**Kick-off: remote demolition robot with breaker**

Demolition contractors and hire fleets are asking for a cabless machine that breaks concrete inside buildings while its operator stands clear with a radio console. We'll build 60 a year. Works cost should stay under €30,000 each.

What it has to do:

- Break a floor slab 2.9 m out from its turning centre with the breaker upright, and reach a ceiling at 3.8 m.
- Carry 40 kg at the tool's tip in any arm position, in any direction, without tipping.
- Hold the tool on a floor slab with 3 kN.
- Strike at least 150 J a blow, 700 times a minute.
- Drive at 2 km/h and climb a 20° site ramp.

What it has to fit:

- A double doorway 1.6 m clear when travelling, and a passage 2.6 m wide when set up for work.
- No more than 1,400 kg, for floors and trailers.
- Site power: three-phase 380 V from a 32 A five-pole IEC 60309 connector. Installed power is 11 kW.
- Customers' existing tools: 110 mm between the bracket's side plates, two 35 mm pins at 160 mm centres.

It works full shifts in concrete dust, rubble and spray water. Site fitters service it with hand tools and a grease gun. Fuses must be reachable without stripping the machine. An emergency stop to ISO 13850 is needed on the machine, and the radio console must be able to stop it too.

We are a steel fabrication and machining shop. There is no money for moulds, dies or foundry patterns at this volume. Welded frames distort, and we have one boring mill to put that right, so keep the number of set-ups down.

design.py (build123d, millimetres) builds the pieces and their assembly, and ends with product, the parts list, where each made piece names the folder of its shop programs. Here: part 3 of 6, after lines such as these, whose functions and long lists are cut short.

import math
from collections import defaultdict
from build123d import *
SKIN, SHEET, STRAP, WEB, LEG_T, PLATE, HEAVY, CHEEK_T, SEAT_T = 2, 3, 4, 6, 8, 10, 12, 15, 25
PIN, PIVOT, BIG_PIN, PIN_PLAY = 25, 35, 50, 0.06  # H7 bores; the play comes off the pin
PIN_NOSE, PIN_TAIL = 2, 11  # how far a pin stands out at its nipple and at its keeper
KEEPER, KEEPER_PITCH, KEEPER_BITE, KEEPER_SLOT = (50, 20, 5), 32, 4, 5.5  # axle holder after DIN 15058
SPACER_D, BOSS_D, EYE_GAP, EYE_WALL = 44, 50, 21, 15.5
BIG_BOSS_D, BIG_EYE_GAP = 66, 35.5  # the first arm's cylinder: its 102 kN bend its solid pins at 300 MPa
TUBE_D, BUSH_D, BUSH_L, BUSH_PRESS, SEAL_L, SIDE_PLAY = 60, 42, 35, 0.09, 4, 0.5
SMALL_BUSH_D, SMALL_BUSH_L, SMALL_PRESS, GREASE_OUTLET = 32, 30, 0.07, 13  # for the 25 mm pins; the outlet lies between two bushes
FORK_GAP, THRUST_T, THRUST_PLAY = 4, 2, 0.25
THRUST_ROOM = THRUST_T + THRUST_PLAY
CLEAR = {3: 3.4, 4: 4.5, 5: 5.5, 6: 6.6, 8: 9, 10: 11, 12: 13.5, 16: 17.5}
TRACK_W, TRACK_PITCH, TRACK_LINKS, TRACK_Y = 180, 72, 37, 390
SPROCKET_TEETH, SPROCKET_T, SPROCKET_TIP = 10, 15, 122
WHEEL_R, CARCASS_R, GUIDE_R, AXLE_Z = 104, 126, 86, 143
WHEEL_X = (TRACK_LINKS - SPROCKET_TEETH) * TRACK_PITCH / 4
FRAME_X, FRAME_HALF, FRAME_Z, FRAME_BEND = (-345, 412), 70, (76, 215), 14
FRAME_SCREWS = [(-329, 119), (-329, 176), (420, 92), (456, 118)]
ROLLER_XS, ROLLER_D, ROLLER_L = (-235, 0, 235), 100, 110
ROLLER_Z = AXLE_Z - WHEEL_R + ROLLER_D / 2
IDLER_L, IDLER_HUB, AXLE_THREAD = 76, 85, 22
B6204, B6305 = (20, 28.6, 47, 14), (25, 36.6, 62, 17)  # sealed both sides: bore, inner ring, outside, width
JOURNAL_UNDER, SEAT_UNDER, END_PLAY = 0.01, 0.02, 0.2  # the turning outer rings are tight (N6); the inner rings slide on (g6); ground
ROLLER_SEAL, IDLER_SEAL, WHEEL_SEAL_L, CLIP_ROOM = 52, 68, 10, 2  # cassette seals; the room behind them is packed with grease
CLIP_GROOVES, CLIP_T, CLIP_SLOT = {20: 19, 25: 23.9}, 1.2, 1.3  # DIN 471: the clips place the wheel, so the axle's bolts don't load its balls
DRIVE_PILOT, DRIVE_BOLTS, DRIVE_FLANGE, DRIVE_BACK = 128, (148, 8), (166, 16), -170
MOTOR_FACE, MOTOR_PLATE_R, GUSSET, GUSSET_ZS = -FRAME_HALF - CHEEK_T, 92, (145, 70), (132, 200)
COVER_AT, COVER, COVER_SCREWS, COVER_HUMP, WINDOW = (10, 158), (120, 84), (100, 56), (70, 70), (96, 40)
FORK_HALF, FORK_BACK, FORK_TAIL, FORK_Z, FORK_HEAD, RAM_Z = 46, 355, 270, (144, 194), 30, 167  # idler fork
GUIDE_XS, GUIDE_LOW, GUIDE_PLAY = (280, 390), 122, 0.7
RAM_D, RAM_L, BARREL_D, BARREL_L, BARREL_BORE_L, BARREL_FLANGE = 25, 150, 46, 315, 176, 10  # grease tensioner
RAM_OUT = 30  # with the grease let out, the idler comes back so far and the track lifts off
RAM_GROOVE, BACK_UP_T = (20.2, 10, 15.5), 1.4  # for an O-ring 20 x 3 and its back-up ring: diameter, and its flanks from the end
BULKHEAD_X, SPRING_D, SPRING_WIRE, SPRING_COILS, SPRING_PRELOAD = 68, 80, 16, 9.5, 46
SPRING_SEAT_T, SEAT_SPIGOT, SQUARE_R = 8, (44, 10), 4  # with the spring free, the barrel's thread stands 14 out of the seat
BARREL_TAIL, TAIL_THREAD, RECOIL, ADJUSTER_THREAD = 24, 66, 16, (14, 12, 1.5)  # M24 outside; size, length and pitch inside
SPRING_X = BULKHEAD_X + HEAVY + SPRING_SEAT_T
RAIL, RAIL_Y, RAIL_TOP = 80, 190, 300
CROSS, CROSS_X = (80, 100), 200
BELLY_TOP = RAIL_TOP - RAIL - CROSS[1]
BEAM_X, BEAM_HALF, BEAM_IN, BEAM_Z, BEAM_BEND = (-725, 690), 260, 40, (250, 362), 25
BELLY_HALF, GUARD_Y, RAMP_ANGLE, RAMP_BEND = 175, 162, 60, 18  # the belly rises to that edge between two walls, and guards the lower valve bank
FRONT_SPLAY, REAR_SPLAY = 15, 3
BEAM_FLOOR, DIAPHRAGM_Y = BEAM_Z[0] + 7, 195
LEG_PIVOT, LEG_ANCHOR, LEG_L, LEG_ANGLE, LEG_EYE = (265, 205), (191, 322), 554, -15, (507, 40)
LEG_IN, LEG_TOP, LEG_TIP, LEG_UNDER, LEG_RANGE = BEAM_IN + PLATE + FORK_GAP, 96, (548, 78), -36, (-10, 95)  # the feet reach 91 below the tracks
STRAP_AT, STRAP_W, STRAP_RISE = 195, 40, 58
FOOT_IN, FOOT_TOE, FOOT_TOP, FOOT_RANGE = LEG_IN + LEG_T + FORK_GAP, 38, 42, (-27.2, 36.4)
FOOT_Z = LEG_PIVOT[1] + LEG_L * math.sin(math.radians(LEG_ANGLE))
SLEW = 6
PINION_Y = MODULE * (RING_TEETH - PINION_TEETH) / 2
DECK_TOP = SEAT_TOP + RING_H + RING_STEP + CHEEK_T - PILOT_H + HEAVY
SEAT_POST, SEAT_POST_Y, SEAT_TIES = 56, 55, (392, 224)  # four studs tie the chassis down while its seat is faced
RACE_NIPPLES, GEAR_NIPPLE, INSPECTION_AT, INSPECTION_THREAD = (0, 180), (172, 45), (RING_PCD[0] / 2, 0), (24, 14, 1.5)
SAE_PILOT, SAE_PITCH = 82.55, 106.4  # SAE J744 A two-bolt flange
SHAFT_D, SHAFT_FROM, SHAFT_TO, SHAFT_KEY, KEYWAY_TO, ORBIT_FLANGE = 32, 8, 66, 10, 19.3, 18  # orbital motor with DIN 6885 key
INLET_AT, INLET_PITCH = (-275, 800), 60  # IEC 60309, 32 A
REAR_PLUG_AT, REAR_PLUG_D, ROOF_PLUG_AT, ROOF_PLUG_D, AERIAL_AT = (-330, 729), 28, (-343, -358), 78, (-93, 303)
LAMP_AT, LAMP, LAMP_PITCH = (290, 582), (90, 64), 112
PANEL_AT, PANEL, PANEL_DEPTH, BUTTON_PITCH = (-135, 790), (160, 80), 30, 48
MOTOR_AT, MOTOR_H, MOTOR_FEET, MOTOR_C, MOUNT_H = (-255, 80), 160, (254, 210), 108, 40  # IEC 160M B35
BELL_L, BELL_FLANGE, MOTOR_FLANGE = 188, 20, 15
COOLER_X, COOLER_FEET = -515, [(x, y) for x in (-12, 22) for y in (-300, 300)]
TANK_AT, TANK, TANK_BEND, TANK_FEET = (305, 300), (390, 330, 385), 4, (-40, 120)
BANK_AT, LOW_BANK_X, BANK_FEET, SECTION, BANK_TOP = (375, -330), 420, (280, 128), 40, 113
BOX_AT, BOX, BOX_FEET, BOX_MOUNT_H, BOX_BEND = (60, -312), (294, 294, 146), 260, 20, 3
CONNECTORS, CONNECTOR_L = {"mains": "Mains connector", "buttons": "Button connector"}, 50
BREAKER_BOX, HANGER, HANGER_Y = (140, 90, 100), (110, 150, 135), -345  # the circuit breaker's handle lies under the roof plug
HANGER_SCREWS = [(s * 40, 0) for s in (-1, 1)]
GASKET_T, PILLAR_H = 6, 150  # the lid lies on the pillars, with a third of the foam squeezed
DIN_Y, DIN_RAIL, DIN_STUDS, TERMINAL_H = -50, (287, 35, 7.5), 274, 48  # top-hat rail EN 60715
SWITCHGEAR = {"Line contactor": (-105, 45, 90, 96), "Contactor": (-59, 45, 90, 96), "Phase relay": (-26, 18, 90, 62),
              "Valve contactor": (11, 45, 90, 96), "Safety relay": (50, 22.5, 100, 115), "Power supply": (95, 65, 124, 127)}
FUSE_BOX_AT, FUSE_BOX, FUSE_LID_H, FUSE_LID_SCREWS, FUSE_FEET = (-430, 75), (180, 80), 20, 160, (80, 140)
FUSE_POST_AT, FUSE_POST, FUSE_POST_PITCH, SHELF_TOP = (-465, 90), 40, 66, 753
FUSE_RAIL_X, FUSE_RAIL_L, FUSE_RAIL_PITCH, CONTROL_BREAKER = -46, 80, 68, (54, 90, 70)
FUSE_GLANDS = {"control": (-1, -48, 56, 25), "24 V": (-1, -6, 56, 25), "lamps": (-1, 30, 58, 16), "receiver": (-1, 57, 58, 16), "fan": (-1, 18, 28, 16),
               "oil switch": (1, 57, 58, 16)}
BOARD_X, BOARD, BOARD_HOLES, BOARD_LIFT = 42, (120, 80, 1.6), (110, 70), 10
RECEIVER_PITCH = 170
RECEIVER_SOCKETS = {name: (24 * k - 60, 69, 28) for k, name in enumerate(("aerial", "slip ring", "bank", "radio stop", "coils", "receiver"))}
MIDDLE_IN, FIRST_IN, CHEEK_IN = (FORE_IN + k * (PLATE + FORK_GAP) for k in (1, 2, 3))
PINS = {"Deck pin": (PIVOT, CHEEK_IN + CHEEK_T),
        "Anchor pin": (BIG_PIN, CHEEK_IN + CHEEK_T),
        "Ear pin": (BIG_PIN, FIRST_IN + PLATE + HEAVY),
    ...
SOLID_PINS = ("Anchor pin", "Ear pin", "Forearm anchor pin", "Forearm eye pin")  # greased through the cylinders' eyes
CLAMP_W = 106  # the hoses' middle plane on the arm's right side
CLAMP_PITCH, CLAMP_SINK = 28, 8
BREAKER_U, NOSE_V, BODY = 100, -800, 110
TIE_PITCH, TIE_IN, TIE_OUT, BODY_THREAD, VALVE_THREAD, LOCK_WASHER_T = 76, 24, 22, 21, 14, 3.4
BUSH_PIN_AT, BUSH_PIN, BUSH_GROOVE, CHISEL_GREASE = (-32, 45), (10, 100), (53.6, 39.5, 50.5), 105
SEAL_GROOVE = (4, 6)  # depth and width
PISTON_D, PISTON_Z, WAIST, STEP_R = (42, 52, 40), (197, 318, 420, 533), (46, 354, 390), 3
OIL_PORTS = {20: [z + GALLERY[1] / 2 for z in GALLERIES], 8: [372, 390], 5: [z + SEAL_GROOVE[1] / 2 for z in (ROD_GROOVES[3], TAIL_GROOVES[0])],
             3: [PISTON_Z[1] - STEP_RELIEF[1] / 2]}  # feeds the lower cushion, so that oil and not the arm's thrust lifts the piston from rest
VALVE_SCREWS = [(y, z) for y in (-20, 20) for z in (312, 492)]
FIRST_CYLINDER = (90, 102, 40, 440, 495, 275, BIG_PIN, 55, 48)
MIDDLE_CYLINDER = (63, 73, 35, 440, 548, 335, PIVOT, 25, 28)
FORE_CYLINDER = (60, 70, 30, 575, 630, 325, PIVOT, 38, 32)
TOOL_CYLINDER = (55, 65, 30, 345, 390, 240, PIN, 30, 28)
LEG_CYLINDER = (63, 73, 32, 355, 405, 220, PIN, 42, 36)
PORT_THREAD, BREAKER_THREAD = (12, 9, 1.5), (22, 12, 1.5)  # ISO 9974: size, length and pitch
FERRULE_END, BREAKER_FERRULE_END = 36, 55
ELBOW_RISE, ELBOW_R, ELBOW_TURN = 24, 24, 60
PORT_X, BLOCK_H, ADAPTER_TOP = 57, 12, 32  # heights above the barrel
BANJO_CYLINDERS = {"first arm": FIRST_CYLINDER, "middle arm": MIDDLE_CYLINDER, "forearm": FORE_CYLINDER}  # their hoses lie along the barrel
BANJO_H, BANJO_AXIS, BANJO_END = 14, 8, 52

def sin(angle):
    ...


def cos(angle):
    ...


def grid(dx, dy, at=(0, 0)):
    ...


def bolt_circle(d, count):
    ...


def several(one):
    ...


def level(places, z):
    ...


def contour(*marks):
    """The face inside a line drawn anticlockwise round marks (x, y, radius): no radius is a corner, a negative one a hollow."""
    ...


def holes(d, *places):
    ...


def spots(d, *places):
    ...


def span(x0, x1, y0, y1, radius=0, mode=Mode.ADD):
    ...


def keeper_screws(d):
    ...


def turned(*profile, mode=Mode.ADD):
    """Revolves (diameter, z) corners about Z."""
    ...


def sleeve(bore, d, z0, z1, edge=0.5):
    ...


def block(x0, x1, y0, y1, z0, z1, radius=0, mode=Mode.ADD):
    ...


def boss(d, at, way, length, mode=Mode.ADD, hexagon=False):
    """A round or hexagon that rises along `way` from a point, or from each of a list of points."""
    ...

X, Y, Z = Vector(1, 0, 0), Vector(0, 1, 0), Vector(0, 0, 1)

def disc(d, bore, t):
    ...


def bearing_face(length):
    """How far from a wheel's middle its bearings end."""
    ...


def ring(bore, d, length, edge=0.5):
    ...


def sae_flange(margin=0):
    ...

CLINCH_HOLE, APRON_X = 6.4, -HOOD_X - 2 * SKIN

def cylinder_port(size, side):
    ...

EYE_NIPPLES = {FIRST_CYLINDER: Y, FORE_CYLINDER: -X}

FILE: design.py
def cylinder_eye(pin_d, nipple, *neck):
    """Adds an eye on Z, with a grease nipple toward `nipple` if its pin is solid. The thickest pin has a wider eye."""
    radius = pin_d / 2 + EYE_WALL
    with BuildSketch() as eye:
        add(contour((0, 0, radius), *neck))
        holes(pin_d + 0.04, (0, 0))
    extrude(eye.sketch, (BIG_EYE_GAP if pin_d == BIG_PIN else EYE_GAP) - SIDE_PLAY, both=True)
    if nipple is not None:
        add(facing(nipple * radius, nipple) * make_grease_nipple())


def cylinder_barrel(size):
    """Base eye on Z at the origin, barrel along X, load-holding valve block on +Y."""
    bore, d, rod, length, _, stroke, pin_d, gland, piston = size
    eye, half = pin_d / 2 + EYE_WALL, max(18, pin_d / 2)
    pipe = Vector(0, cos(55), sin(55)) * (d / 2 + 4)
    with BuildPart() as barrel:
        cylinder_eye(pin_d, EYE_NIPPLES.get(size), (eye + 6, -half), (eye + 6, half))
        boss(d, (eye + 4, 0, 0), X, length - eye - 12)
        boss(d - 12, (length - 8, 0, 0), X, 8)
        block(PORT_X - 15, PORT_X + 15, 10, d / 2 + BLOCK_H, -24, 24, 3)
        for side in (-1, 1):
            if size not in BANJO_CYLINDERS.values():
                boss(17, cylinder_port(size, side), -Y, ADAPTER_TOP - BLOCK_H, hexagon=True)
            boss(PORT_THREAD[0], cylinder_port(size, side), -Y, PORT_THREAD[1] + 3, Mode.SUBTRACT)
        if size in (TOOL_CYLINDER, LEG_CYLINDER):  # the gland's screwed collar
            boss(d + 4, (length - 8, 0, 0), -X, 18)
        boss(10, pipe + X * PORT_X, X, length - PORT_X - 35)  # steel line to the rod side
        for x in (PORT_X, length - 35):
            boss(12, pipe + X * (x - 8), X, 16)
        boss(bore, (length - gland, 0, 0), -X, stroke + piston, Mode.SUBTRACT)
        boss(rod + 0.1, (length, 0, 0), -X, gland, Mode.SUBTRACT)
    return barrel.part


def cylinder_rod(size):
    """Rod eye on Z at the origin, rod and piston toward -X."""
    bore, _, d, barrel, closed, stroke, pin_d, gland, piston = size
    length, neck, half = closed + stroke - barrel + gland + piston, max(36, pin_d - 4), max(19, pin_d / 2)
    with BuildPart() as rod:
        cylinder_eye(pin_d, Y if size in EYE_NIPPLES else None, (-neck, half), (-neck, -half))
        boss(d, (-neck, 0, 0), -X, length - neck)
        boss(bore - 0.1, (-length, 0, 0), X, piston)
    return rod.part


def bank_port(section, side):
    """Sections 1 to 6 are the spools; 0 and 7 are the end covers."""
    return ((section - 3.5) * SECTION, side * 22, BANK_TOP)


def make_valve_bank():
    with BuildPart() as bank:
        for s in (-1, 1):
            block(s * 120, s * 155, -50, 50, 0, 97, 3)
            block(s * 125, s * 155, -76, 76, 0, 12, 5)
        block(-121, 121, -47, 47, 23, 92)
        spools = [bank_port(section, 0)[0] for section in range(1, 7)]
        with Locations(*[(x, 0, 58.5) for x in spools]):
            Box(SECTION - 1, 100, 77)
        with Locations(*[(x, s * 84, 78) for x in spools for s in (-1, 1)]):  # coil plugs
            Box(26, 28, 32)
        boss(36, [(x, -112, 52) for x in spools], Y, 224)
        for s in (-1, 1):  # coil loom with its socket
            block(-112, 112, s * 78, s * 90, 90, 100)
        boss(CLEAR[8], level(grid(*BANK_FEET), 0), Z, 12, Mode.SUBTRACT)
        boss(22, [bank_port(section, s) for section in range(8) for s in (-1, 1)], -Z, 16, hexagon=True)
    return bank.part


MOTOR_GLAND, PUMP_IN, PUMP_OUT = (-101, 190, -160), (-60, -16, 85), (60, -26, 85)


def make_motor_stator():
    """IEC 160M B35: flange face on z = 0, shaft toward +Z, feet toward -Y"""
    feet = grid(*MOTOR_FEET, (0, -MOTOR_C - MOTOR_FEET[1] / 2))
    with BuildPart() as motor:
        with BuildSketch(Plane.XY.offset(-75)):
            Circle(130)
            with PolarLocations(138, 24, -38, 256, endpoint=True):
                Rectangle(24, 5)
        extrude(amount=-295)
        turned((0, 5), (248, 5), (250, 4), (250, 0), (350, 0), (350, -MOTOR_FLANGE), (230, -MOTOR_FLANGE), (250, -75), (250, -370), (304, -370),
               (304, -460), (240, -495), (0, -495))
        block(-75, 75, 120, 235, -235, -85, 10)
        boss(34, MOTOR_GLAND, X, 26, hexagon=True)
        for s in (-1, 1):
            block(s * 80, s * 155, -MOTOR_H, 18 - MOTOR_H, -345, -81)
            block(s * 80, s * 100, -MOTOR_H, -75, -345, -81)
        for x, z in feet:
            boss(14.5, (x, -MOTOR_H, z), Y, 18, Mode.SUBTRACT)
        boss(19, level(bolt_circle(300, 4), 0), -Z, MOTOR_FLANGE, Mode.SUBTRACT)
        turned((0, 5), (45.1, 5), (45.1, -90), (151, -90), (151, -330), (45.1, -330), (45.1, -400.1), (0, -400.1), mode=Mode.SUBTRACT)
    return motor.part


def make_motor_rotor():
    with BuildPart() as rotor:
        turned((0, -400), (45, -400), (45, -329.8), (150, -329.8), (150, -90.2), (45, -90.2), (45, 0), (42, 0), (42, 109), (40, 110), (0, 110))
        block(0, 24, -6, 6, 15, 105)
    return rotor.part


def make_bell_housing():
    with BuildPart() as bell:
        turned((250.1, 0), (350, 0), (350, BELL_FLANGE), (262, BELL_FLANGE), (170, BELL_L), (SAE_PILOT + 0.05, BELL_L), (SAE_PILOT + 0.05, BELL_L - 20),
               (164, BELL_L - 20), (250.1, 8))
        boss(16, level(bolt_circle(300, 4), 0), Z, BELL_FLANGE, Mode.SUBTRACT)
        for s in (-1, 1):
            boss(10, (s * SAE_PITCH / 2, 0, BELL_L), -Z, 20, Mode.SUBTRACT)
    return bell.part


def make_coupling():
    with BuildPart() as coupling:
        turned((42.02, 62), (78, 62), (78, 100), (95, 100), (95, 134), (66, 134), (66, 176), (19.07, 176), (19.07, 143.7), (0, 143.7), (0, 110), (42.02, 110))
        block(0, 24.3, -6.02, 6.02, 62, 110, mode=Mode.SUBTRACT)
        block(0, 11.9, -2.4, 2.4, 143.7, 176, mode=Mode.SUBTRACT)
    return coupling.part


def make_pump_body():  # SAE J744 A flange on z = 0
    with BuildPart() as pump:
        with BuildSketch():
            add(sae_flange())
            holes(CLEAR[10], (-SAE_PITCH / 2, 0), (SAE_PITCH / 2, 0))
        extrude(amount=ORBIT_FLANGE)
        boss(SAE_PILOT, (0, 0, 0), -Z, 6)
        boss(66, (0, 0, 0), Z, 50)
        block(-42, 42, -68, 36, 50, 128, 20)
        boss(38, PUMP_IN, X, 18, hexagon=True)
        boss(27, PUMP_OUT, -X, 18, hexagon=True)
        turned((0, -6), (19.15, -6), (19.15, 40), (40.1, 40), (40.1, 85.2), (0, 85.2), mode=Mode.SUBTRACT)
    return pump.part


def make_pump_shaft():
    with BuildPart() as shaft:
        turned((0, -44), (19.05, -44), (19.05, 40.1), (40, 40.1), (40, 85.1), (0, 85.1))
        block(0, 11.6, -2.38, 2.38, -40, -16)
    return shaft.part


def rubber_mount(d, high, thread):  # stud below, tapped above
    with BuildPart() as mount:
        turned((0, -HEAVY), (thread, -HEAVY), (thread, 0), (d, 0), (d, 3), (d - 4, high / 2), (d, high - 3), (d, high), (thread, high),
               (thread, high - thread - 5), (0, high - thread - 5))
    return mount.part


COOLER_PORTS = [(41, 262, 80), (41, 262, 302)]


def make_oil_cooler():
    with BuildPart() as cooler:
        block(-20, 20, -245, 245, 45, 325)
        with Locations(*[(0, 0, 60 + 18 * k) for k in range(15)]):
            Box(40, 480, 9, mode=Mode.SUBTRACT)
        for s in (-1, 1):
            block(-23, 23, s * 242, s * 282, 0, 330, 6)
            block(-24, 34, s * 242, s * 314, 0, 10, 5)
        boss(27, COOLER_PORTS, -X, 20, hexagon=True)
        with BuildSketch(Plane.YZ.offset(20)):  # fan shroud and guard
            with Locations((-90, 185)):
                Circle(138)
                Circle(128, mode=Mode.SUBTRACT)
                Circle(48)
                with PolarLocations(88, 8):
                    Rectangle(90, 5)
        extrude(amount=52)
        boss(CLEAR[8], level(COOLER_FEET, 0), Z, 10, Mode.SUBTRACT)
    return cooler.part


FILTER_PORT = (-56, 0, 26)


def make_return_filter():
    with BuildPart() as piece:
        with BuildSketch():
            add(contour((0, -45, 10), (0, 0, 40), (0, 45, 10), (0, 0, 40)))
            holes(CLEAR[6], (0, -45), (0, 45))
        extrude(amount=6)
        turned((0, -240), (28, -240), (28, -170), (64, -160), (64, 0), (74, 0), (74, 46), (60, 54), (0, 54))
        boss(27, FILTER_PORT, X, 26, hexagon=True)
    return piece.part

def fitting(thread, reach, flats, collar, top_d, top, bore=0):
    """A screw-in fitting: thread toward -Z, a hexagon on z = 0 and a round head."""
    with BuildPart() as piece:
        turned((0, -reach), (thread - 1, -reach), (thread, 0.5 - reach), (thread, 0), (0, 0))
        boss(flats, (0, 0, 0), Z, collar, hexagon=True)
        turned((0, collar), (top_d, collar), (top_d, top - top_d / 8), (top_d * 0.75, top), (0, top))
        if bore:
            boss(bore, (0, 0, -reach), Z, reach + top, Mode.SUBTRACT)
    return piece.part


def make_suction_strainer():
    with BuildPart() as strainer:
        add(fitting(33, 18, 41, 12, 30, 30))
        boss(29, (0, 0, -18), -Z, 200)
        boss(25, (0, 0, 30), -Z, 246, Mode.SUBTRACT)
        block(-15, 15, -9, 9, -208, -30, mode=Mode.SUBTRACT)  # the windows' mesh is left out
    return strainer.part


ELBOW_END = Pos(ELBOW_R, 0, ELBOW_RISE) * Rot(0, ELBOW_TURN, 0) * Pos(-ELBOW_R, 0, 0)


def make_hose_elbow():
    with BuildPart() as elbow:
        add(fitting(*PORT_THREAD[:2], 17, 16, 16, ELBOW_RISE))
        with BuildSketch(Plane.XY.offset(ELBOW_RISE)):
            Circle(5.5)
        revolve(axis=Axis((ELBOW_R, 0, ELBOW_RISE), Y), revolution_arc=ELBOW_TURN)
        with BuildSketch(Plane(ELBOW_END)):
            Circle(10)
        extrude(amount=FERRULE_END)
    return elbow.part


def make_banjo_hose_end():
    with BuildPart() as end:
        shank(*PORT_THREAD[:2])
        boss(18, (0, 0, 0), Z, BANJO_H)
        boss(17, (0, 0, BANJO_H), Z, 6, hexagon=True)
        boss(10, (0, 0, BANJO_AXIS), X, BANJO_END)
        boss(20, (BANJO_END, 0, BANJO_AXIS), -X, FERRULE_END)
    return end.part


EARTH_HIGH = 12


def make_earth_stud():
    with BuildPart() as terminal:
        turned((0, 0), (11, 0), (11, 2), (5, 2), (5, EARTH_HIGH), (0, EARTH_HIGH))
        boss(8, [(0, 0, 2), (0, 0, EARTH_HIGH - 4)], Z, 4, hexagon=True)
    return terminal.part


def switchgear(width, length, high):
    """The rail's face lies on z = 0."""
    half = DIN_RAIL[1] / 2
    with BuildPart() as unit:
        block(-width / 2, width / 2, -length / 2, length / 2, -4, TERMINAL_H, 2)
        block(-width / 2, width / 2, 20 - length / 2, length / 2 - 20, 0, high, 2)
        block(-width, width, -half, half, -1, 0, mode=Mode.SUBTRACT)
        block(-width, width, 0.8 - half, half - 0.8, -4, 0, mode=Mode.SUBTRACT)
    return unit.part


BREAKER_GLANDS = [(s * (BREAKER_BOX[0] / 2 + 15), 23, 32) for s in (-1, 1)]


def make_circuit_breaker():
    length, width, high = BREAKER_BOX
    with BuildPart() as unit:
        block(-length / 2, length / 2, -width / 2, width / 2, 0, high, 6)
        boss(64, (0, 0, high), Z, 6)
        block(-26, 26, -7, 7, high + 6, high + 24, 4)
        for s, at in zip((-1, 1), BREAKER_GLANDS):
            boss(27, at, -s * X, 15, hexagon=True)
        boss(5, level(HANGER_SCREWS, 0), Z, 12, Mode.SUBTRACT)
    return unit.part


def din_rail(length, pitch):
    _, width, high = DIN_RAIL
    with BuildPart() as rail:
        with BuildSketch(Plane.YZ):
            span(-width / 2, width / 2, high - 1, high)
            span(-13.5, 13.5, 0, high)
            span(-12.5, 12.5, 1, high, mode=Mode.SUBTRACT)
        extrude(amount=length / 2, both=True)
        boss(CLEAR[5], [(s * pitch / 2, 0, 0) for s in (-1, 1)], Z, 1, Mode.SUBTRACT)
    return rail.part


def make_din_rail():
    return din_rail(DIN_RAIL[0], DIN_STUDS)


def make_short_din_rail():
    return din_rail(FUSE_RAIL_L, FUSE_RAIL_PITCH)


FUSE_CORNERS, BOARD_SCREWS = grid(FUSE_LID_SCREWS, FUSE_LID_SCREWS), grid(*BOARD_HOLES[::-1], (BOARD_X, 0))
FUSE_RAIL_SCREWS, INSERT_L = [(FUSE_RAIL_X + s * FUSE_RAIL_PITCH / 2, 0) for s in (-1, 1)], 8


def enclosure(high):
    """Adds one half of the fuse box, open upward, with a post in each corner."""
    half = FUSE_BOX[0] / 2
    block(-half, half, -half, half, 0, high, 8)
    block(SHEET - half, half - SHEET, SHEET - half, half - SHEET, SHEET, high, 12, Mode.SUBTRACT)
    boss(16, level(FUSE_CORNERS, 0), Z, high)


def make_fuse_box():
    with BuildPart() as box:
        enclosure(FUSE_BOX[1])
        boss(5, level(FUSE_CORNERS, FUSE_BOX[1]), -Z, INSERT_L, Mode.SUBTRACT)
        for d, places in ((3, BOARD_SCREWS), (5, FUSE_RAIL_SCREWS)):
            boss(2 * d + 2, level(places, 0), Z, BOARD_LIFT)
            boss(d, level(places, BOARD_LIFT), -Z, INSERT_L, Mode.SUBTRACT)
        boss(CLEAR[6], level(grid(*FUSE_FEET), 0), Z, SHEET, Mode.SUBTRACT)
        for side, x, z, d in FUSE_GLANDS.values():
            boss(d + 0.4, (x, side * FUSE_BOX[0] / 2, z), -side * Y, SHEET, Mode.SUBTRACT)
    return box.part


def make_fuse_box_lid():
    with BuildPart() as lid:
        enclosure(FUSE_LID_H)
        boss(CLEAR[5], level(FUSE_CORNERS, 0), Z, FUSE_LID_H, Mode.SUBTRACT)
        boss(11, level(FUSE_CORNERS, 0), Z, FUSE_LID_H - 5, Mode.SUBTRACT)
    return lid.part


def make_lid_pillar():
    with BuildPart() as pillar:
        shank(6, 10)
        boss(13, (0, 0, 0), Z, PILLAR_H, hexagon=True)
        boss(6, (0, 0, PILLAR_H), -Z, 12, Mode.SUBTRACT)
    return pillar.part


def make_radio_receiver():
    with BuildPart() as receiver:
        block(-75, 75, -55, 55, 0, 55, 8)
        block(-95, 95, -15, 15, 0, 4, 5)
        boss(14, list(RECEIVER_SOCKETS.values()), -Y, 14)
        for s in (-1, 1):
            boss(CLEAR[5], (s * RECEIVER_PITCH / 2, 0, 0), Z, 4, Mode.SUBTRACT)
    return receiver.part


def make_radio_console():
    with BuildPart() as console:
        with BuildSketch(Plane.YZ):
            add(contour((20, 8, 8), (106, 8, 8), (200, 76, 8), (190, 92, 8), (20, 92, 8)))
        extrude(amount=140, both=True)
        for x in (-75, 75):  # joysticks
            with Locations((x, 105, 100)):
                Cone(22, 8, 18, align=(Align.CENTER, Align.CENTER, Align.MIN))
            boss(16, (x, 105, 116), Z, 20)
        boss(30, (0, 60, 100), Z, 18)
        for x in (-30, 0, 30):
            boss(8, (x, 150, 100), Z, 16)
    return console.part


def make_aerial():
    with BuildPart() as aerial:
        turned((0, 0), (56, 0), (56, 5), (24, 14), (18, 30), (11, 72), (7, 76), (0, 76))
    return aerial.part


def make_power_inlet():
    with BuildPart() as inlet:
        with BuildSketch():
            RectangleRounded(75, 75, 6)
            holes(CLEAR[5], *grid(INLET_PITCH, INLET_PITCH))
        extrude(amount=6)
        boss(54, (0, 0, 0), -Z, 30)
        with BuildSketch(Plane.XY.offset(6)):  # a square body, fluted for the screws
            RectangleRounded(68, 68, 6)
            holes(13, *grid(INLET_PITCH, INLET_PITCH))
        extrude(amount=50)
        boss(57.4, (0, 0, 14), Z, 42, Mode.SUBTRACT)
        with BuildSketch(Plane.YZ):  # the lid's catch
            Polygon((30, 12), (42, 22), (48, 62), (42, 96), (36, 96), (36, 56), (30, 56), align=None)
        extrude(amount=18, both=True)
    return inlet.part


def make_power_connector():
    with BuildPart() as connector:
        turned((0, 14), (57.44, 14), (57.44, 58), (62, 58), (52, 108), (46, 110), (48, 128), (36, 144), (0, 144))
    return connector.part


def blanking_plug(d):
    with BuildPart() as plug:
        turned((0, 4), (d + 8, 4), (d + 12, 0), (d, 0), (d, -SKIN), (d + 1.4, -SKIN), (d - 2, -8), (d - 5, -8), (d - 5, 0), (0, 0))
    return plug.part


def make_work_lamp():
    """Its flange lies behind the cover, on z = 0."""
    with BuildPart() as lamp:
        block(-LAMP[0] / 2, LAMP[0] / 2, -LAMP[1] / 2, LAMP[1] / 2, -18, 5, 6)
        block(-LAMP_PITCH / 2 - 8, LAMP_PITCH / 2 + 8, -LAMP[1] / 2 - 4, LAMP[1] / 2 + 4, -12, 0, 6)
        with Locations((0, 0, 5)):
            with GridLocations(16, 17, 5, 3):
                Hole(6, 1.5)
        for s in (-1, 1):
            boss(5, (s * LAMP_PITCH / 2, 0, 0), -Z, 12, Mode.SUBTRACT)
    return lamp.part


def push_button(head_d, high):
    with BuildPart() as button:
        turned((0, -40), (20, -40), (20, -14), (22, -14), (22, 0), (29, 0), (29, 8), (20, 8), (20, high - 7), (head_d, high - 7), (head_d, high - 3),
               (head_d - 8, high), (0, high))
    return button.part


BREAKER_PORTS = [(-BODY / 2 - 56, 0, z) for z in (350, 440)]


def make_breaker_valve():
    face = -BODY / 2
    with BuildPart() as valve:
        block(face - 40, face, -32, 32, 285, 520, 3)
        boss(27, BREAKER_PORTS, X, 16, hexagon=True)
        boss(BREAKER_THREAD[0], BREAKER_PORTS, X, BREAKER_THREAD[1] + 3, Mode.SUBTRACT)
        for d, heights in OIL_PORTS.items():
            boss(d, [(face, 0, z) for z in heights], -X, 20, Mode.SUBTRACT)
        boss(4, (face - 15, 0, OIL_PORTS[3][0] - 2), Z, OIL_PORTS[20][0] - OIL_PORTS[3][0], Mode.SUBTRACT)  # from the pressure way to the cushion's feed
        boss(CLEAR[8], [(face, y, z) for y, z in VALVE_SCREWS], -X, 40, Mode.SUBTRACT)
    return valve.part


BREAKER_HOSE, ARM_HOSE, LEG_HOSE, ROW_HIGH, STACK_HIGH = 20, 16, 13, 43, 58
# Hose ways (across, above the plate, diameter)
ROW_WAYS = [(v, CLAMP_W - FIRST_IN - PLATE, d) for v, d in ((-40, BREAKER_HOSE), (-17, BREAKER_HOSE), (17, ARM_HOSE), (37, ARM_HOSE))]
STACK_WAYS = [(s * 17, w, d) for w, d in ((CLAMP_W - MIDDLE_IN - PLATE, BREAKER_HOSE), (20, ARM_HOSE)) for s in (-1, 1)]


def hose_clamp(ways, high):
    half = max(abs(v) + d / 2 for v, _, d in ways) + 3
    with BuildPart() as clamp:
        block(-23, 23, -half, half, 0, high, 4)
        for v, w, d in ways:
            boss(d + 1.5, (-23, v, w), X, 46, Mode.SUBTRACT)  # a guide: the hose slides in it as the joints turn
        with Locations(*[(s * CLAMP_PITCH / 2, 0, high) for s in (-1, 1)]):
            CounterBoreHole(CLEAR[8] / 2, 7, CLAMP_SINK)
    return clamp.part


BAND_AT, BAND_W = (2055, -100, 1190), 12


def make_hose_band():
    with BuildPart() as band:
        with BuildSketch():
            SlotCenterToCenter(BREAKER_HOSE, BREAKER_HOSE + 2)
            SlotCenterToCenter(BREAKER_HOSE, BREAKER_HOSE, mode=Mode.SUBTRACT)
        extrude(amount=BAND_W / 2, both=True)
    return band.part


# ---------------------------------------------------------------- Standard parts
def shank(d, length):
    turned((0, -length), (d - 1.2, -length), (d, 0.6 - length), (d, 0), (0, 0))


def cap_screw(d, length):  # ISO 4762
    head, key = {3: (5.5, 2.5), 4: (7, 3), 5: (8.5, 4), 6: (10, 5), 8: (13, 6), 10: (16, 8), 12: (18, 10), 16: (24, 14)}[d]
    with BuildPart() as screw:
        shank(d, length)
        turned((0, 0), (head, 0), (head, 0.9 * d), (head - 0.18 * d, d), (0, d))
        boss(key, (0, 0, d), -Z, 0.55 * d, Mode.SUBTRACT, hexagon=True)
    return screw.part


def hex_bolt(d, length):  # ISO 4017
    flats, high = {10: (16, 6.4), 12: (18, 7.5), 16: (24, 10)}[d]
    with BuildPart() as bolt:
        shank(d, length)
        boss(flats, (0, 0, 0), Z, high, hexagon=True)
    return bolt.part


def button_screw(d, length):  # ISO 7380
    head, key = {5: (9.5, 3), 6: (10.5, 4), 10: (17.5, 6)}[d]
    with BuildPart() as screw:
        shank(d, length)
        turned((0, 0), (head, 0), (head, 0.08 * d), (0.9 * head, 0.22 * d), (0.75 * d, 0.55 * d), (0, 0.55 * d))
        boss(key, (0, 0, 0.55 * d), -Z, 0.35 * d, Mode.SUBTRACT, hexagon=True)
    return screw.part


def nut(d, flats, high):
    with BuildPart() as piece:
        boss(flats, (0, 0, 0), Z, high, hexagon=True)
        boss(d, (0, 0, 0), Z, high, Mode.SUBTRACT)
    return piece.part


def nylon_nut(d, flats, high, top):  # ISO 7040
    with BuildPart() as piece:
        add(nut(d, flats, high))
        turned((d, high), (0.94 * flats, high), (0.8 * flats, top), (d, top))
    return piece.part


def make_clinch_stud():
    with BuildPart() as piece:
        turned((0, 0), (5, 0), (5, 14.4), (3.8, 15), (0, 15))
    return piece.part


def make_clinch_nut():
    with BuildPart() as piece:
        turned((5, -0.9), (CLINCH_HOLE, -0.9), (CLINCH_HOLE, 0), (8.7, 0), (8.7, 2), (5, 2))
    return piece.part


def breaker_seal(rod):
    return ring(rod - 1.4, rod + 2 * SEAL_GROOVE[0], SEAL_GROOVE[1] - 1, 1)


def o_ring(bore, cord):
    with BuildPart() as piece:
        Torus((bore + cord) / 2, cord / 2)
    return piece.part


def make_motor_mount():
    return rubber_mount(60, MOUNT_H, 12)


def make_box_mount():
    return rubber_mount(25, BOX_MOUNT_H, 6)


def make_sight_glass():
    return fitting(33, 16, 41, 8, 28, 13)


def make_drain_plug():
    return fitting(33, 16, 41, 9, 20, 12)


def make_filling_coupling():
    return fitting(33, 16, 41, 10, 28, 40)


def make_inspection_plug():
    return fitting(*INSPECTION_THREAD[:2], 30, 9, 16, 12)


def make_hose_ferrule():
    return fitting(*PORT_THREAD[:2], 17, 10, 16.5, FERRULE_END)


def make_breaker_ferrule():
    return fitting(*BREAKER_THREAD[:2], 27, 14, 26, BREAKER_FERRULE_END)


def make_mains_connector():
    return fitting(25, 10, 32, 6, 31, CONNECTOR_L)


def make_button_connector():
    return fitting(16, 10, 20, 5, 19, CONNECTOR_L)


def make_filler_breather():
    return fitting(24, 14, 32, 10, 60, 52)


def make_temperature_switch():
    with BuildPart() as switch:
        add(fitting(16, 14, 24, 10, 20, 40))
        turned((0, -150), (8, -150), (10, -149), (10, -14), (0, -14))  # the probe passes the thread's core of 14.5
    return switch.part


def make_nitrogen_valve():
    return fitting(10, 10, 17, 8, 10, 20)


def make_grease_nipple():
    return fitting(8, 5.5, 9, 3, 6.5, 9.5)


def make_cable_gland_m25():
    return fitting(25, 10, 30, 6, 29, 28, 18)


def make_cable_gland_m16():
    return fitting(16, 10, 20, 5, 19, 22, 8)


def make_lock_nut_m25():
    return nut(25, 30, 5)


def make_lock_nut_m16():
    return nut(16, 19, 5)


def make_lock_nut_m22():
    return nut(22, 27, 6)


def make_nut_m16():
    return nut(16, 24, 14.8)


def make_lock_nut_m5():
    return nylon_nut(5, 8, 4.7, 6.2)


def make_lock_nut_m10():
    return nylon_nut(10, 16, 8.4, 11.4)


def make_lock_nut_m24():
    return nylon_nut(24, 36, 21.5, 28.7)


def make_ram_o_ring():
    return o_ring(20, 3)


def make_back_up_ring():
    with BuildPart() as split:
        add(disc(RAM_D, RAM_GROOVE[0], BACK_UP_T))
        block(0, RAM_D, -0.25, 0.25, 0, BACK_UP_T, mode=Mode.SUBTRACT)  # its scarf cut
    return split.part


def make_retainer_o_ring():
    return o_ring(59, 3)


def make_head_o_ring():
    return o_ring(69, 3)


def make_lock_washer():
    return disc(25.4, 17, LOCK_WASHER_T)


def make_sealing_washer():
    return disc(11, 6.2, 1)


def make_spring_pin():
    return ring(6, BUSH_PIN[0] + 0.04, BUSH_PIN[1])  # as fitted, without its slit


def make_washer_m10():
    return disc(20, 10.5, 2)


def ball_row(bearing, play, mode):
    bore, shoulder, d, width = bearing
    with BuildSketch(Plane.XY.offset(width / 2)) as row:
        Circle((bore + d) / 4 + play)
        holes(shoulder - 1, (0, 0))
    extrude(row.sketch, width / 4 + play, both=True, mode=mode)


def inner_race(bearing):
    with BuildPart() as race:
        add(disc(bearing[1], bearing[0], bearing[3]))
        ball_row(bearing, 0, Mode.ADD)
    return race.part


def outer_race(bearing):
    with BuildPart() as race:
        sleeve(bearing[1] + 0.1, bearing[2], 0, bearing[3], 0.3)
        ball_row(bearing, 0.05, Mode.SUBTRACT)
    return race.part


def make_bearing_6204_inner_ring():
    return inner_race(B6204)


def make_bearing_6204_outer_ring():
    return outer_race(B6204)


def make_bearing_6305_inner_ring():
    return inner_race(B6305)


def make_bearing_6305_outer_ring():
    return outer_race(B6305)


def circlip(shaft):  # DIN 471
    root = CLIP_GROOVES[shaft]
    eyes = [(root / 2 + 2, s * 3) for s in (-1, 1)]
    with BuildPart() as clip:
        with BuildSketch():
            spots(root + 4.4, (-0.5, 0))
            spots(4.4, *eyes)
            holes(root, (0, 0))
            holes(2, *eyes)
            span(0, root, -0.7, 0.7, mode=Mode.SUBTRACT)
        extrude(amount=CLIP_T)
    return clip.part


def make_roller_circlip():
    return circlip(B6204[0])


def make_idler_circlip():
    return circlip(B6305[0])


def make_roller_seal():
    return ring(B6204[0] - 0.6, ROLLER_SEAL + 0.3, WHEEL_SEAL_L)


def make_idler_seal():
    return ring(B6305[0] - 0.6, IDLER_SEAL + 0.3, WHEEL_SEAL_L)


def make_thrust_washer():
    return disc(TUBE_D, PIVOT + 0.5, THRUST_T)


def make_small_thrust_washer():
    return disc(SPACER_D, PIN + 0.5, THRUST_T)


def make_dust_seal():
    return ring(PIVOT - 1.2, BUSH_D + 0.3, SEAL_L)


def make_small_dust_seal():
    return ring(PIN - 1.2, SMALL_BUSH_D + 0.3, SEAL_L)


def make_piston_wiper():
    return breaker_seal(PISTON_D[0])


def make_piston_rod_seal():
    return breaker_seal(PISTON_D[0])


def make_piston_seal():
    return breaker_seal(PISTON_D[2])


def make_gas_seal():
    return breaker_seal(PISTON_D[2])


def make_roof_plug():
    return blanking_plug(ROOF_PLUG_D)


def make_rear_plug():
    return blanking_plug(REAR_PLUG_D)


def make_stop_button():
    return push_button(40, PANEL_DEPTH + SKIN + 12)  # proud of the hood, for a palm: ISO 13850


def make_start_button():
    return push_button(24, 16)


def make_pilot_lamp():
    return push_button(26, 17)


def make_row_hose_clamp():
    return hose_clamp(ROW_WAYS, ROW_HIGH)


def make_stacked_hose_clamp():
    return hose_clamp(STACK_WAYS, STACK_HIGH)


def make_twin_hose_clamp():
    return hose_clamp(STACK_WAYS[:2], STACK_HIGH)


def make_safety_relay():
    return switchgear(*SWITCHGEAR["Safety relay"][1:])


def make_contactor():
    return switchgear(*SWITCHGEAR["Contactor"][1:])


def make_phase_relay():
    return switchgear(*SWITCHGEAR["Phase relay"][1:])


def make_control_breaker():
    return switchgear(*CONTROL_BREAKER)


def make_power_supply():
    return switchgear(*SWITCHGEAR["Power supply"][1:])


def make_first_arm_cylinder_barrel():
    return cylinder_barrel(FIRST_CYLINDER)


def make_first_arm_cylinder_rod():
    return cylinder_rod(FIRST_CYLINDER)


def make_middle_arm_cylinder_barrel():
    return cylinder_barrel(MIDDLE_CYLINDER)


def make_middle_arm_cylinder_rod():
    return cylinder_rod(MIDDLE_CYLINDER)


def make_forearm_cylinder_barrel():
    return cylinder_barrel(FORE_CYLINDER)


def make_forearm_cylinder_rod():
    return cylinder_rod(FORE_CYLINDER)


def make_tool_cylinder_barrel():
    return cylinder_barrel(TOOL_CYLINDER)


def make_tool_cylinder_rod():
    return cylinder_rod(TOOL_CYLINDER)


def make_leg_cylinder_barrel():
    return cylinder_barrel(LEG_CYLINDER)


def make_leg_cylinder_rod():
    return cylinder_rod(LEG_CYLINDER)


def make_button_screw_m5x8():
    return button_screw(5, 8)


def make_button_screw_m5x12():
    return button_screw(5, 12)


def make_button_screw_m6x6():
    return button_screw(6, 6)


def make_button_screw_m6x10():
    return button_screw(6, 10)


def make_button_screw_m6x12():
    return button_screw(6, 12)


def make_button_screw_m10x16():
    return button_screw(10, 16)


def make_cap_screw_m3x6():
    return cap_screw(3, 6)


def make_cap_screw_m6x12():
    return cap_screw(6, 12)


def make_cap_screw_m8x20():
    return cap_screw(8, 20)


def make_cap_screw_m8x45():
    return cap_screw(8, 45)


def make_cap_screw_m8x50():
    return cap_screw(8, 50)


def make_cap_screw_m8x60():
    return cap_screw(8, 60)


def make_cap_screw_m10x30():
    return cap_screw(10, 30)


def make_cap_screw_m12x30():
    return cap_screw(12, 30)


def make_cap_screw_m12x45():
    return cap_screw(12, 45)


def make_cap_screw_m12x50():
    return cap_screw(12, 50)


def make_hex_bolt_m10x25():
    return hex_bolt(10, 25)


def make_hex_bolt_m10x35():
    return hex_bolt(10, 35)


def make_hex_bolt_m10x80():
    return hex_bolt(10, 80)


def make_hex_bolt_m12x30():
    return hex_bolt(12, 30)


def make_hex_bolt_m16x30():
    return hex_bolt(16, 30)


def make_hex_bolt_m16x35():
    return hex_bolt(16, 35)


# ---------------------------------------------------------------- Where each copy goes, and in what order
PLACES, BODIES = defaultdict(list), defaultdict(list, chassis=[])
JOINS, JOINTS, STOPS, LOOPS, COUPLES, SPRINGS, DRIVES = [], [], [], [], [], [], []
HERE = Location()
SIDE = Rot(90, 0, 0)  # x forward, y up, z to the right
UPPER = Rot(0, 0, SLEW)


def facing(at, way, x_dir=None):
    return Plane(origin=at, x_dir=x_dir, z_dir=way).location


def spot(frame, *at):
    return [round(v, 4) for v in (frame * Pos(*(at or (0, 0, 0)))).position]


def heading(frame, way):
    return [round(v, 7) for v in ((frame * Pos(*way)).position - frame.position).normalized()]


class Bench:
    """A sub-assembly. It notes each copy's place, body and joins, and the way it comes in."""

    def __init__(self, name, body, frame=HERE):
        self.name, self.body, self.frame, self.steps = name, body, frame, []

    def copy(self, piece, at, body=None):
        PLACES[piece].append(self.frame * at)
        name = f"{piece}-{len(PLACES[piece])}"
        BODIES[body or self.body].append(name)
        return name

    def step(self, names, come, travel):
        self.steps.append({"put": names, "from": heading(self.frame, come), "travel": travel} if self.steps else {"put": names})

    def put(self, piece, at=HERE, come=Z, travel=300, body=None, **joins):
        names = [self.copy(piece, place, body) for place in several(at)]
        self.step(names, come, travel)
        JOINS.extend([name, other, kind] for kind, others in joins.items() for other in several(others) for name in names)
        return names if isinstance(at, list) else names[0]

    def screws(self, piece, points, out, travel=40, body=None):
        return self.put(piece, [facing(p, out) for p in points], out, travel, body)

    def fit(self, other, come=Z, travel=500):
        first = not self.steps
        self.steps.append({"group": other.name, "steps": other.steps})
        self.steps.append({"put": ["@" + other.name]} if first else {"put": ["@" + other.name], "from": heading(self.frame, come), "travel": travel})


def hinge(name, on, frame, **more):
    JOINTS.append({"name": name, "type": "hinge", "on": on, "moves": name, "at": spot(frame), "axis": heading(frame, Z), **more})


def slide(name, on, frame, way, **more):
    JOINTS.append({"name": name, "type": "slide", "on": on, "moves": name, "at": spot(frame), "axis": heading(frame, way), **more})


def pin_joint(bench, body, frame, piece, half, turn, nose=PIN_NOSE, keepers=1):
    """Pins a fork. The keeper lies on the frame's -Z side, toward `turn`; the nipple is on the other."""
    at = bench.frame.inverse() * frame * Rot(0, 0, turn) * Pos(0, 0, -half)
    d, out = PINS[piece][0], Vector(heading(at, Z))
    bench.put(piece, at, out, 2 * half + 30, body)
    for end in (at, at * Pos(0, 0, 2 * half) * Rot(180, 0, 0))[:keepers]:
        slot, away = (Vector(heading(bench.frame * end, way)) for way in (X, -Z))
        keeper = bench.copy("Keeper", end * Pos(keeper_screws(d)[0][0], 0, -KEEPER[2]), body)
        bench.steps.append({"put": [keeper], "path": [list(slot * (KEEPER_BITE + 1)), list(away * 60)]})
        bench.screws("Cap screw M6x12", [spot(end, x, y, -KEEPER[2]) for x, y in keeper_screws(d)], heading(end, -Z), body=body)
    if piece not in SOLID_PINS:
        bench.put("Grease nipple", at * Pos(0, 0, 2 * PINS[piece][1] + nose), out, 40, body)
    if keepers > 1:
        bench.put("Grease nipple", at * Pos(0, 0, -PIN_TAIL) * Rot(180, 0, 0), -out, 40, body)


def fit_cylinder(bench, piece, size, joint, on, to, base, eye, ports_up, come, travel):
    """A cylinder from the pin at `base` on one body to the pin at `eye` on another. Gives its frame and its two copies."""
    reach = (base.inverse() * eye).position
    frame = base * Rot(0, 0, math.degrees(math.atan2(reach.Y, reach.X))) * Rot(0 if ports_up else 180, 0, 0)
    at = bench.frame.inverse() * frame
    pair = [bench.copy(piece + " barrel", at, joint + " barrel"), bench.copy(piece + " rod", at * Pos(reach.length, 0), joint + " rod")]
    bench.step(pair, heading(at, come), travel)
    hinge(joint + " barrel", on, frame)
    slide(joint + " rod", joint + " barrel", frame, X, range=[round(size[4] + out - reach.length, 2) for out in (0, size[5])])
    LOOPS.append({"between": [joint + " rod", to], "at": spot(eye), "axis": heading(eye, Z)})
    return frame, pair


def side_plates(inner, t=PLATE):
    return [Pos(0, 0, -inner - t), Pos(0, 0, inner)]


def weld_bosses(bench, piece, places, plate, side, inner):
    gap = BIG_EYE_GAP if piece in ("Deck boss", "Ear boss") else EYE_GAP
    z = gap if side > 0 else -inner
    return bench.put(piece, [at * Pos(0, 0, z) for at in places], -side * Z, 80, weld=plate)


BUSHES = {"Pivot bush": (BUSH_L, "Dust seal"), "Small bush": (SMALL_BUSH_L, "Small dust seal")}


def fit_bushes(bench, bush, tube, at, half):
    """A bush and a dust seal in each end of a tube whose middle is `at`."""
    length, seal = BUSHES[bush]
    for turn in (0, 180):
        mouth = at * Rot(turn, 0, 0) * Pos(0, 0, half - SEAL_L)
        bench.put(bush, mouth * Pos(0, 0, -length), heading(mouth, Z), 70, press=tube)
        bench.put(seal, mouth, heading(mouth, Z), 40, press=tube)


def fit_washers(bench, piece, frame, inner, come, body, travel=120):
    """A thrust washer on each end of a pivot tube, slid in before the pin. The fork's faces lie `inner` from its middle, and are left bare there."""
    local = bench.frame.inverse() * frame
    bench.put(piece, [local * at for at in side_plates(inner - THRUST_ROOM, THRUST_T)], heading(local, come), travel, body)


def wheel_on_axle(name, carrier, kind, frame, length, bearing, sizes):
    """A roller or idler with its axle, bearings, clips and seals. Frame and fork are welded up on dummy axles that are 0.5 longer."""
    bench = Bench(name + " with axle", carrier, frame)
    wheel_copy = bench.put(kind, body=name)
    shaft = bench.put(kind + " axle", travel=150)
    for turn, way in ((0, Z), (180, -Z)):
        face = Rot(turn, 0, 0) * Pos(0, 0, bearing_face(length))
        at = face * Pos(0, 0, -sizes[3])
        rings = [bench.copy(bearing + " inner ring", at), bench.copy(bearing + " outer ring", at, name)]
        bench.step(rings, way, 60)
        JOINS.append([rings[1], wheel_copy, "press"])
        bench.put(kind + " circlip", face * Pos(0, 0, END_PLAY), way, 40, snap=shaft)
        bench.put(kind + " seal", face * Pos(0, 0, CLIP_ROOM), way, 40, name, press=wheel_copy)
    hinge(name, carrier, frame)
    return bench, wheel_copy


def beam_ends(frame, splay):
    return [frame * Pos(BEAM_HALF, 0) * Rot(0, -splay, 0), frame * Pos(-BEAM_HALF, 0) * Rot(0, 180 + splay, 0)]


BEAMS = {"Front": (facing((BEAM_X[1], 0, 0), X, Y), FRONT_SPLAY), "Rear": (facing((BEAM_X[0], 0, 0), -X, -Y), REAR_SPLAY)}
HANDS = {"right": -1, "left": 1}


def weld_chassis():
    chassis = Bench("chassis weldment", "chassis")
    crosses = chassis.put("Cross member", [Pos(s * CROSS_X, 0, BELLY_TOP + CROSS[1] / 2) * Rot(0, 0, 90) for s in (-1, 1)])
    belly = chassis.put("Belly plate", Pos(0, 0, BELLY_TOP - LEG_T), -Z, weld=crosses)
    guards = chassis.put("Guard wall", [SIDE * at for at in reversed(side_plates(GUARD_Y, WEB))], weld=[belly, crosses[1]])
    rails = chassis.put("Rail", [Pos(sum(BEAM_X) / 2, s * RAIL_Y, RAIL_TOP - RAIL / 2) * Rot(0, 0, 180 * (s < 0)) for s in (-1, 1)], weld=crosses)
    JOINS.extend([rail, guard, "weld"] for rail, guard in zip(rails, guards))
    posts = [chassis.put("Seat post", facing((end * CROSS_X, s * SEAT_POST_Y - CHEEK_T / 2, RAIL_TOP - RAIL), Y, Z), weld=cross)
             for end, cross in zip((-1, 1), crosses) for s in (-1, 1)]
    chassis.put("Ring seat", Pos(0, 0, RAIL_TOP), weld=rails + posts)
    for hand, s in HANDS.items():
        bench = Bench(hand + " track frame", "chassis", Pos(0, s * TRACK_Y))
        frame = bench.put(hand.title() + " track frame")
        wall = bench.put("Track frame wall", Pos(0, WEB / 2 - s * (FRAME_HALF - WEB / 2)) * SIDE, -s * Y, weld=frame)
        for side, sheet in ((s, frame), (-s, wall)):
            bench.put("Axle saddle", [facing((x, side * (FRAME_HALF - WEB), ROLLER_Z), -side * Y, -Z) for x in ROLLER_XS], -Z, weld=sheet)
        bench.put("Bulkhead", facing((BULKHEAD_X, 0, RAM_Z), X, Y), -Z, weld=[frame, wall])
        guides = [bench.put("Fork guide", [facing((x, 0, 0), X, Y), facing((x + HEAVY, 0, 0), -X, -Y)], X, weld=frame)[s > 0] for x in GUIDE_XS]
        bench.put("Track skid", Pos(0, CHEEK_T / 2, FRAME_Z[1]) * SIDE, weld=frame)
        plate = bench.put("Motor plate", Pos(-WHEEL_X, s * MOTOR_FACE + CHEEK_T * (s > 0), AXLE_Z) * SIDE, -s * Y, weld=wall)
        chassis.fit(bench, s * Y)
        JOINS.extend([[plate, crosses[0], "weld"], *[[wall, other, "weld"] for other in guides + crosses]])
        corners = [(-CROSS_X - CROSS[0] / 2, s * (TRACK_Y + MOTOR_FACE), z + LEG_T * (s < 0)) for z in GUSSET_ZS]
        chassis.put("Motor gusset", [facing(at, s * Z, -X) for at in corners], -X, 400, weld=[plate, crosses[0]])
    hips = []
    for end, (frame, splay) in BEAMS.items():
        webs = []
        for wall, side in (("inner", -1), ("outer", 1)):
            bench = Bench(f"{end} {wall} wall".lower(), "chassis", frame)
            web = bench.put(f"{end} {wall} web")
            for at, flip in zip(beam_ends(HERE, splay), (1, -1)):
                bench.put("Beam boss", at * Pos(*LEG_ANCHOR, EYE_GAP if side * flip > 0 else -BEAM_IN), heading(at, -side * flip * Z), weld=web)
            webs.append((bench, web))
        (beam, inner), (wall, outer) = webs
        floor = beam.put("Beam floor", facing((15 - BEAM_HALF, BEAM_FLOOR, 0), Y, X), weld=inner)
        spans = beam.put("Beam diaphragm", [facing((s * DIAPHRAGM_Y, BEAM_FLOOR + WEB, 0), s * X, Y) for s in (-1, 1)], weld=[inner, floor])
        beam.fit(wall)
        for at in beam_ends(HERE, splay):
            tube = beam.put("Hip tube", at * Pos(*LEG_PIVOT, THRUST_ROOM - LEG_IN), heading(at, Z), 130, weld=[inner, outer])
            hips.append((tube, frame * at * Pos(*LEG_PIVOT)))
        beam.put("Front beam top" if end == "Front" else "Beam top", facing((0, BEAM_Z[1], 0), Y, X), Y, weld=[inner, outer])
        chassis.fit(beam, heading(frame, Z))
        JOINS.extend([*[[outer, other, "weld"] for other in (floor, *spans)], *[[inner, rail, "weld"] for rail in rails]])
    JOINS.append(["Front inner web-1", belly, "weld"])
    for tube, at in hips:
        fit_bushes(chassis, "Small bush", tube, at, LEG_IN - THRUST_ROOM)
    return chassis


TRACK_DRIVES = {hand: facing((-WHEEL_X, s * TRACK_Y, AXLE_Z), s * Y, -s * X) for hand, s in HANDS.items()}

def fit_track(robot, hand):
    s = HANDS[hand]
    y, sprocket_body = s * TRACK_Y, hand + " sprocket"
    fork, recoil, mouth = Bench(hand + " idler fork", hand + " tensioner", Pos(0, y)), hand + " recoil", FORK_BACK - RAM_OUT
    back = fork.put("Fork back", facing((FORK_BACK, 0, RAM_Z), X, Y))
    fork.put("Tensioner ram", facing((FORK_BACK, 0, RAM_Z), -X), -X, weld=back)
    arms = fork.put("Fork arm", [Pos(WHEEL_X, 0, AXLE_Z) * SIDE * at for at in side_plates(FORK_HALF)], Z, weld=back)
    for side, arm in zip((1, -1), arms):
        fork.put("Axle saddle", facing((WHEEL_X, side * FORK_HALF, AXLE_Z), -side * Y, X), X, weld=arm)
    groove = FORK_BACK - RAM_L + RAM_GROOVE[2] - BACK_UP_T
    fork.put("Back-up ring", facing((groove, 0, RAM_Z), X), -X, 30)
    fork.put("Ram O-ring", facing((groove - 2, 0, RAM_Z), X), -X, 30)
    cylinder = Bench(hand + " tensioner barrel", recoil, fork.frame)
    barrel = cylinder.put("Tensioner barrel", facing((mouth - BARREL_L, 0, RAM_Z), X))
    cylinder.put("Small dust seal", facing((mouth - SEAL_L, 0, RAM_Z), X), X, 30, press=barrel)
    # The spring is preloaded on the bench, and stays captive on its barrel as the tensioner goes in and out
    spring = cylinder.put("Recoil spring", facing((SPRING_X, 0, RAM_Z), X), -X, 330, "chassis")
    seat = cylinder.put("Spring seat", facing((BULKHEAD_X + HEAVY, 0, RAM_Z), X), -X, 100, "chassis")
    tail_nut = cylinder.put("Lock nut M24", facing((BULKHEAD_X + HEAVY - SEAT_SPIGOT[1], 0, RAM_Z), -X), -X, 80)
    cylinder.put("Track adjuster", facing((mouth - BARREL_L, 0, RAM_Z), -X, s * Y), -X, 30)
    fork.fit(cylinder, -X, 170)  # in that quarter turn in which the nipple faces the window
    robot.steps += [{"group": fork.name, "steps": fork.steps}, {"put": ["@" + fork.name], "path": [[160, 0, 0], [0, 0, -250]]}]
    bench, idler = wheel_on_axle(hand + " idler", fork.body, "Idler", facing((WHEEL_X, y, AXLE_Z), Y), IDLER_L, "Bearing 6305", B6305)
    robot.steps += [{"group": bench.name, "steps": bench.steps}, {"put": ["@" + bench.name], "path": [[30, 0, 0], [0, 0, -250]]}]
    for side in (-1, 1):
        robot.screws("Hex bolt M10x25", [(WHEEL_X, y + side * (FORK_HALF + PLATE), AXLE_Z)], side * Y, body=fork.body)
    slide(recoil, "chassis", Pos(BULKHEAD_X, y, RAM_Z), X, range=[-RECOIL, 0])
    slide(fork.body, recoil, Pos(mouth, y, RAM_Z), X, range=[-RAM_OUT, 0], holds_by="load")  # the grease behind the ram
    SPRINGS.append({"copy": spring, "from": ["chassis", [SPRING_X, y, RAM_Z]], "to": [recoil, [mouth - BARREL_FLANGE, y, RAM_Z]]})
    wheels = {hand + " idler": idler}
    for k, x in enumerate(ROLLER_XS):
        name = f"{hand} roller {k + 1}"
        bench, wheels[name] = wheel_on_axle(name, "chassis", "Roller", facing((x, y, ROLLER_Z), Y), ROLLER_L, "Bearing 6204", B6204)
        robot.fit(bench, -Z, 120)
    for side in (-1, 1):
        robot.screws("Hex bolt M10x25", [(x, y + side * FRAME_HALF, ROLLER_Z) for x in ROLLER_XS], side * Y)
    drive = TRACK_DRIVES[hand]
    pair = [robot.copy("Travel drive case", drive), robot.copy("Travel drive hub", drive, sprocket_body)]
    robot.step(pair, s * Y, 200)
    robot.screws("Cap screw M10x30", [spot(drive, *at, MOTOR_FACE) for at in bolt_circle(*DRIVE_BOLTS)], -s * Y, 140)
    sprocket = robot.put("Sprocket", drive * Pos(0, 0, -SPROCKET_T / 2) * Rot(0, 0, 90), s * Y, 120, sprocket_body)
    robot.screws("Cap screw M10x30", [spot(drive, *at, SPROCKET_T / 2) for at in bolt_circle(*DRIVE_BOLTS)], s * Y, 80, sprocket_body)
    wall = facing((COVER_AT[0], y + s * FRAME_HALF, COVER_AT[1]), s * Y, -s * X)
    track = robot.copy("Rubber track", Pos(0, y, AXLE_Z) * SIDE)
    robot.steps.append({"put": [track], "in_place": "wound"})  # the endless track is levered on with the ram home, then tensioned
    STOPS.extend({"joint": joint, "at": at, "between": pair} for joint, at, *pair in (
        (fork.body, 0, idler, track), (fork.body, -RAM_OUT, back, barrel), (recoil, 0, tail_nut, seat), (recoil, -RECOIL, barrel, seat)))
    robot.put("Tensioner cover", wall, s * Y, 60)
    robot.screws("Button screw M6x10", [spot(wall, *at, STRAP) for at in grid(*COVER_SCREWS)], s * Y)
    robot.screws("Button screw M6x6", [(x, y + s * FRAME_HALF, z) for x, z in FRAME_SCREWS], s * Y)  # they shut the fixing points for a track guard
    hinge(sprocket_body, "chassis", facing((-WHEEL_X, y, AXLE_Z), Y))
    COUPLES.extend({"follows": name, "drive": sprocket_body, "between": [copy, sprocket], "belt": track} for name, copy in wheels.items())
    DRIVES.append({"joint": sprocket_body, "by": pair, "rated": 550, "peak": 680, "speed": 324, "brake": True})  # 315 cm3 at 16 MPa and 17 L/min: 2.3 km/h


def fit_outrigger(robot, name, plane):
    """`plane` has x outward along the leg and y up. All keepers lie on the forward side."""
    frame = plane * Pos(*LEG_PIVOT) * Rot(0, 0, LEG_ANGLE)
    hand = 1 if heading(plane, Z)[0] < 0 else -1
    keep = Rot(0 if hand > 0 else 180, 0, 0)
    hinge(name, "chassis", frame, range=list(LEG_RANGE))
    barrel, pair = fit_cylinder(robot, "Leg cylinder", LEG_CYLINDER, name, "chassis", name, plane * Pos(*LEG_ANCHOR), frame * Pos(*LEG_EYE), True, Y, 200)
    pin_joint(robot, "chassis", plane * Pos(*LEG_ANCHOR) * keep, "Short pin", BEAM_IN + PLATE, 200 * hand)
    walls = []
    for side, at in zip((-1, 1), side_plates(LEG_IN, LEG_T)):
        bench = Bench(f"{name} wall {side + 2}", name, frame)
        plate = bench.put("Leg side", at)
        bench.put("Leg doubler", at * Pos(0, 0, side * LEG_T), side * Z, weld=plate)
        weld_bosses(bench, "Leg boss", [Pos(*LEG_EYE)], plate, side, LEG_IN)
        walls.append((bench, plate))
    (leg, near), (wall, far) = walls
    floor = leg.put("Leg floor", facing((55, LEG_UNDER + 6, 0), Y, X), weld=near)
    leg.fit(wall)
    JOINS.append([far, floor, "weld"])
    tube = leg.put("Ankle tube", Pos(LEG_L, 0, THRUST_ROOM - FOOT_IN), weld=[near, far])
    leg.put("Leg cap", facing((LEG_TIP[0] - 14, LEG_TIP[1] - 6, 0), Y, X), Y, weld=[near, far])
    leg.put("Leg strap", facing((STRAP_AT, LEG_TOP, 0), Y, Z), Y, weld=[near, far])
    fit_bushes(leg, "Small bush", tube, Pos(LEG_L, 0), FOOT_IN - THRUST_ROOM)
    robot.fit(leg, heading(frame, X), 650)
    fit_washers(robot, "Small thrust washer", frame, LEG_IN, -Y, "chassis")
    pin_joint(robot, name, frame * keep, "Medium pin", LEG_IN + 2 * LEG_T, 0)
    pin_joint(robot, name, frame * Pos(*LEG_EYE) * keep, "Leg eye pin", LEG_IN + LEG_T, 180)
    ankle = frame * Pos(LEG_L, 0) * Rot(0, 0, -LEG_ANGLE)
    foot = Bench(name + " foot weldment", name + " foot", ankle)
    sole = foot.put("Foot sole", facing((0, -FOOT_Z, 0), Y, X))
    cheeks = foot.put("Foot cheek", side_plates(FOOT_IN, LEG_T), Y, weld=sole)
    foot.put("Foot toe", facing((FOOT_TOE, PLATE - FOOT_Z, 0), X, Y), X, weld=[sole, *cheeks])
    robot.fit(foot, heading(ankle, X), 200)
    fit_washers(robot, "Small thrust washer", ankle, FOOT_IN, Y, name)
    pin_joint(robot, foot.body, ankle * keep, "Ankle pin", FOOT_IN + LEG_T, -90 * hand)
    hinge(foot.body, name, ankle, range=list(FOOT_RANGE), after={name: 15}, holds_by="load")
    # 50 kN on 68 mm with the foot right down, and on 84 mm on level ground
    DRIVES.append({"joint": name, "by": pair, "rated": 3400, "peak": 3400, "speed": 20, "brake": True})
    return barrel


LOW_BANK, SWIVEL = Pos(LOW_BANK_X, 0, BELLY_TOP), Pos(0, 0, BELLY_TOP)
SLEW_MOTOR = facing((0, PINION_Y, DECK_TOP - HEAVY), -Z, -X)
MOTOR = facing((*MOTOR_AT, DECK_TOP + MOUNT_H + MOTOR_H), Y, -X)
PUMP, COOLER, BANK = MOTOR * Pos(0, 0, BELL_L), Pos(COOLER_X, 0, DECK_TOP), Pos(*BANK_AT, DECK_TOP)
OIL_TANK, SWITCH_BOX = Pos(*TANK_AT, DECK_TOP + CHEEK_T + WEB), Pos(*BOX_AT, DECK_TOP + BOX_MOUNT_H)
BOX_LID = Pos(0, 0, SHEET + PILLAR_H)
FUSES, BOARD_AT = Pos(*FUSE_BOX_AT, SHELF_TOP + BOX_MOUNT_H), Pos(BOARD_X, 0, BOARD_LIFT) * Rot(0, 0, -90)
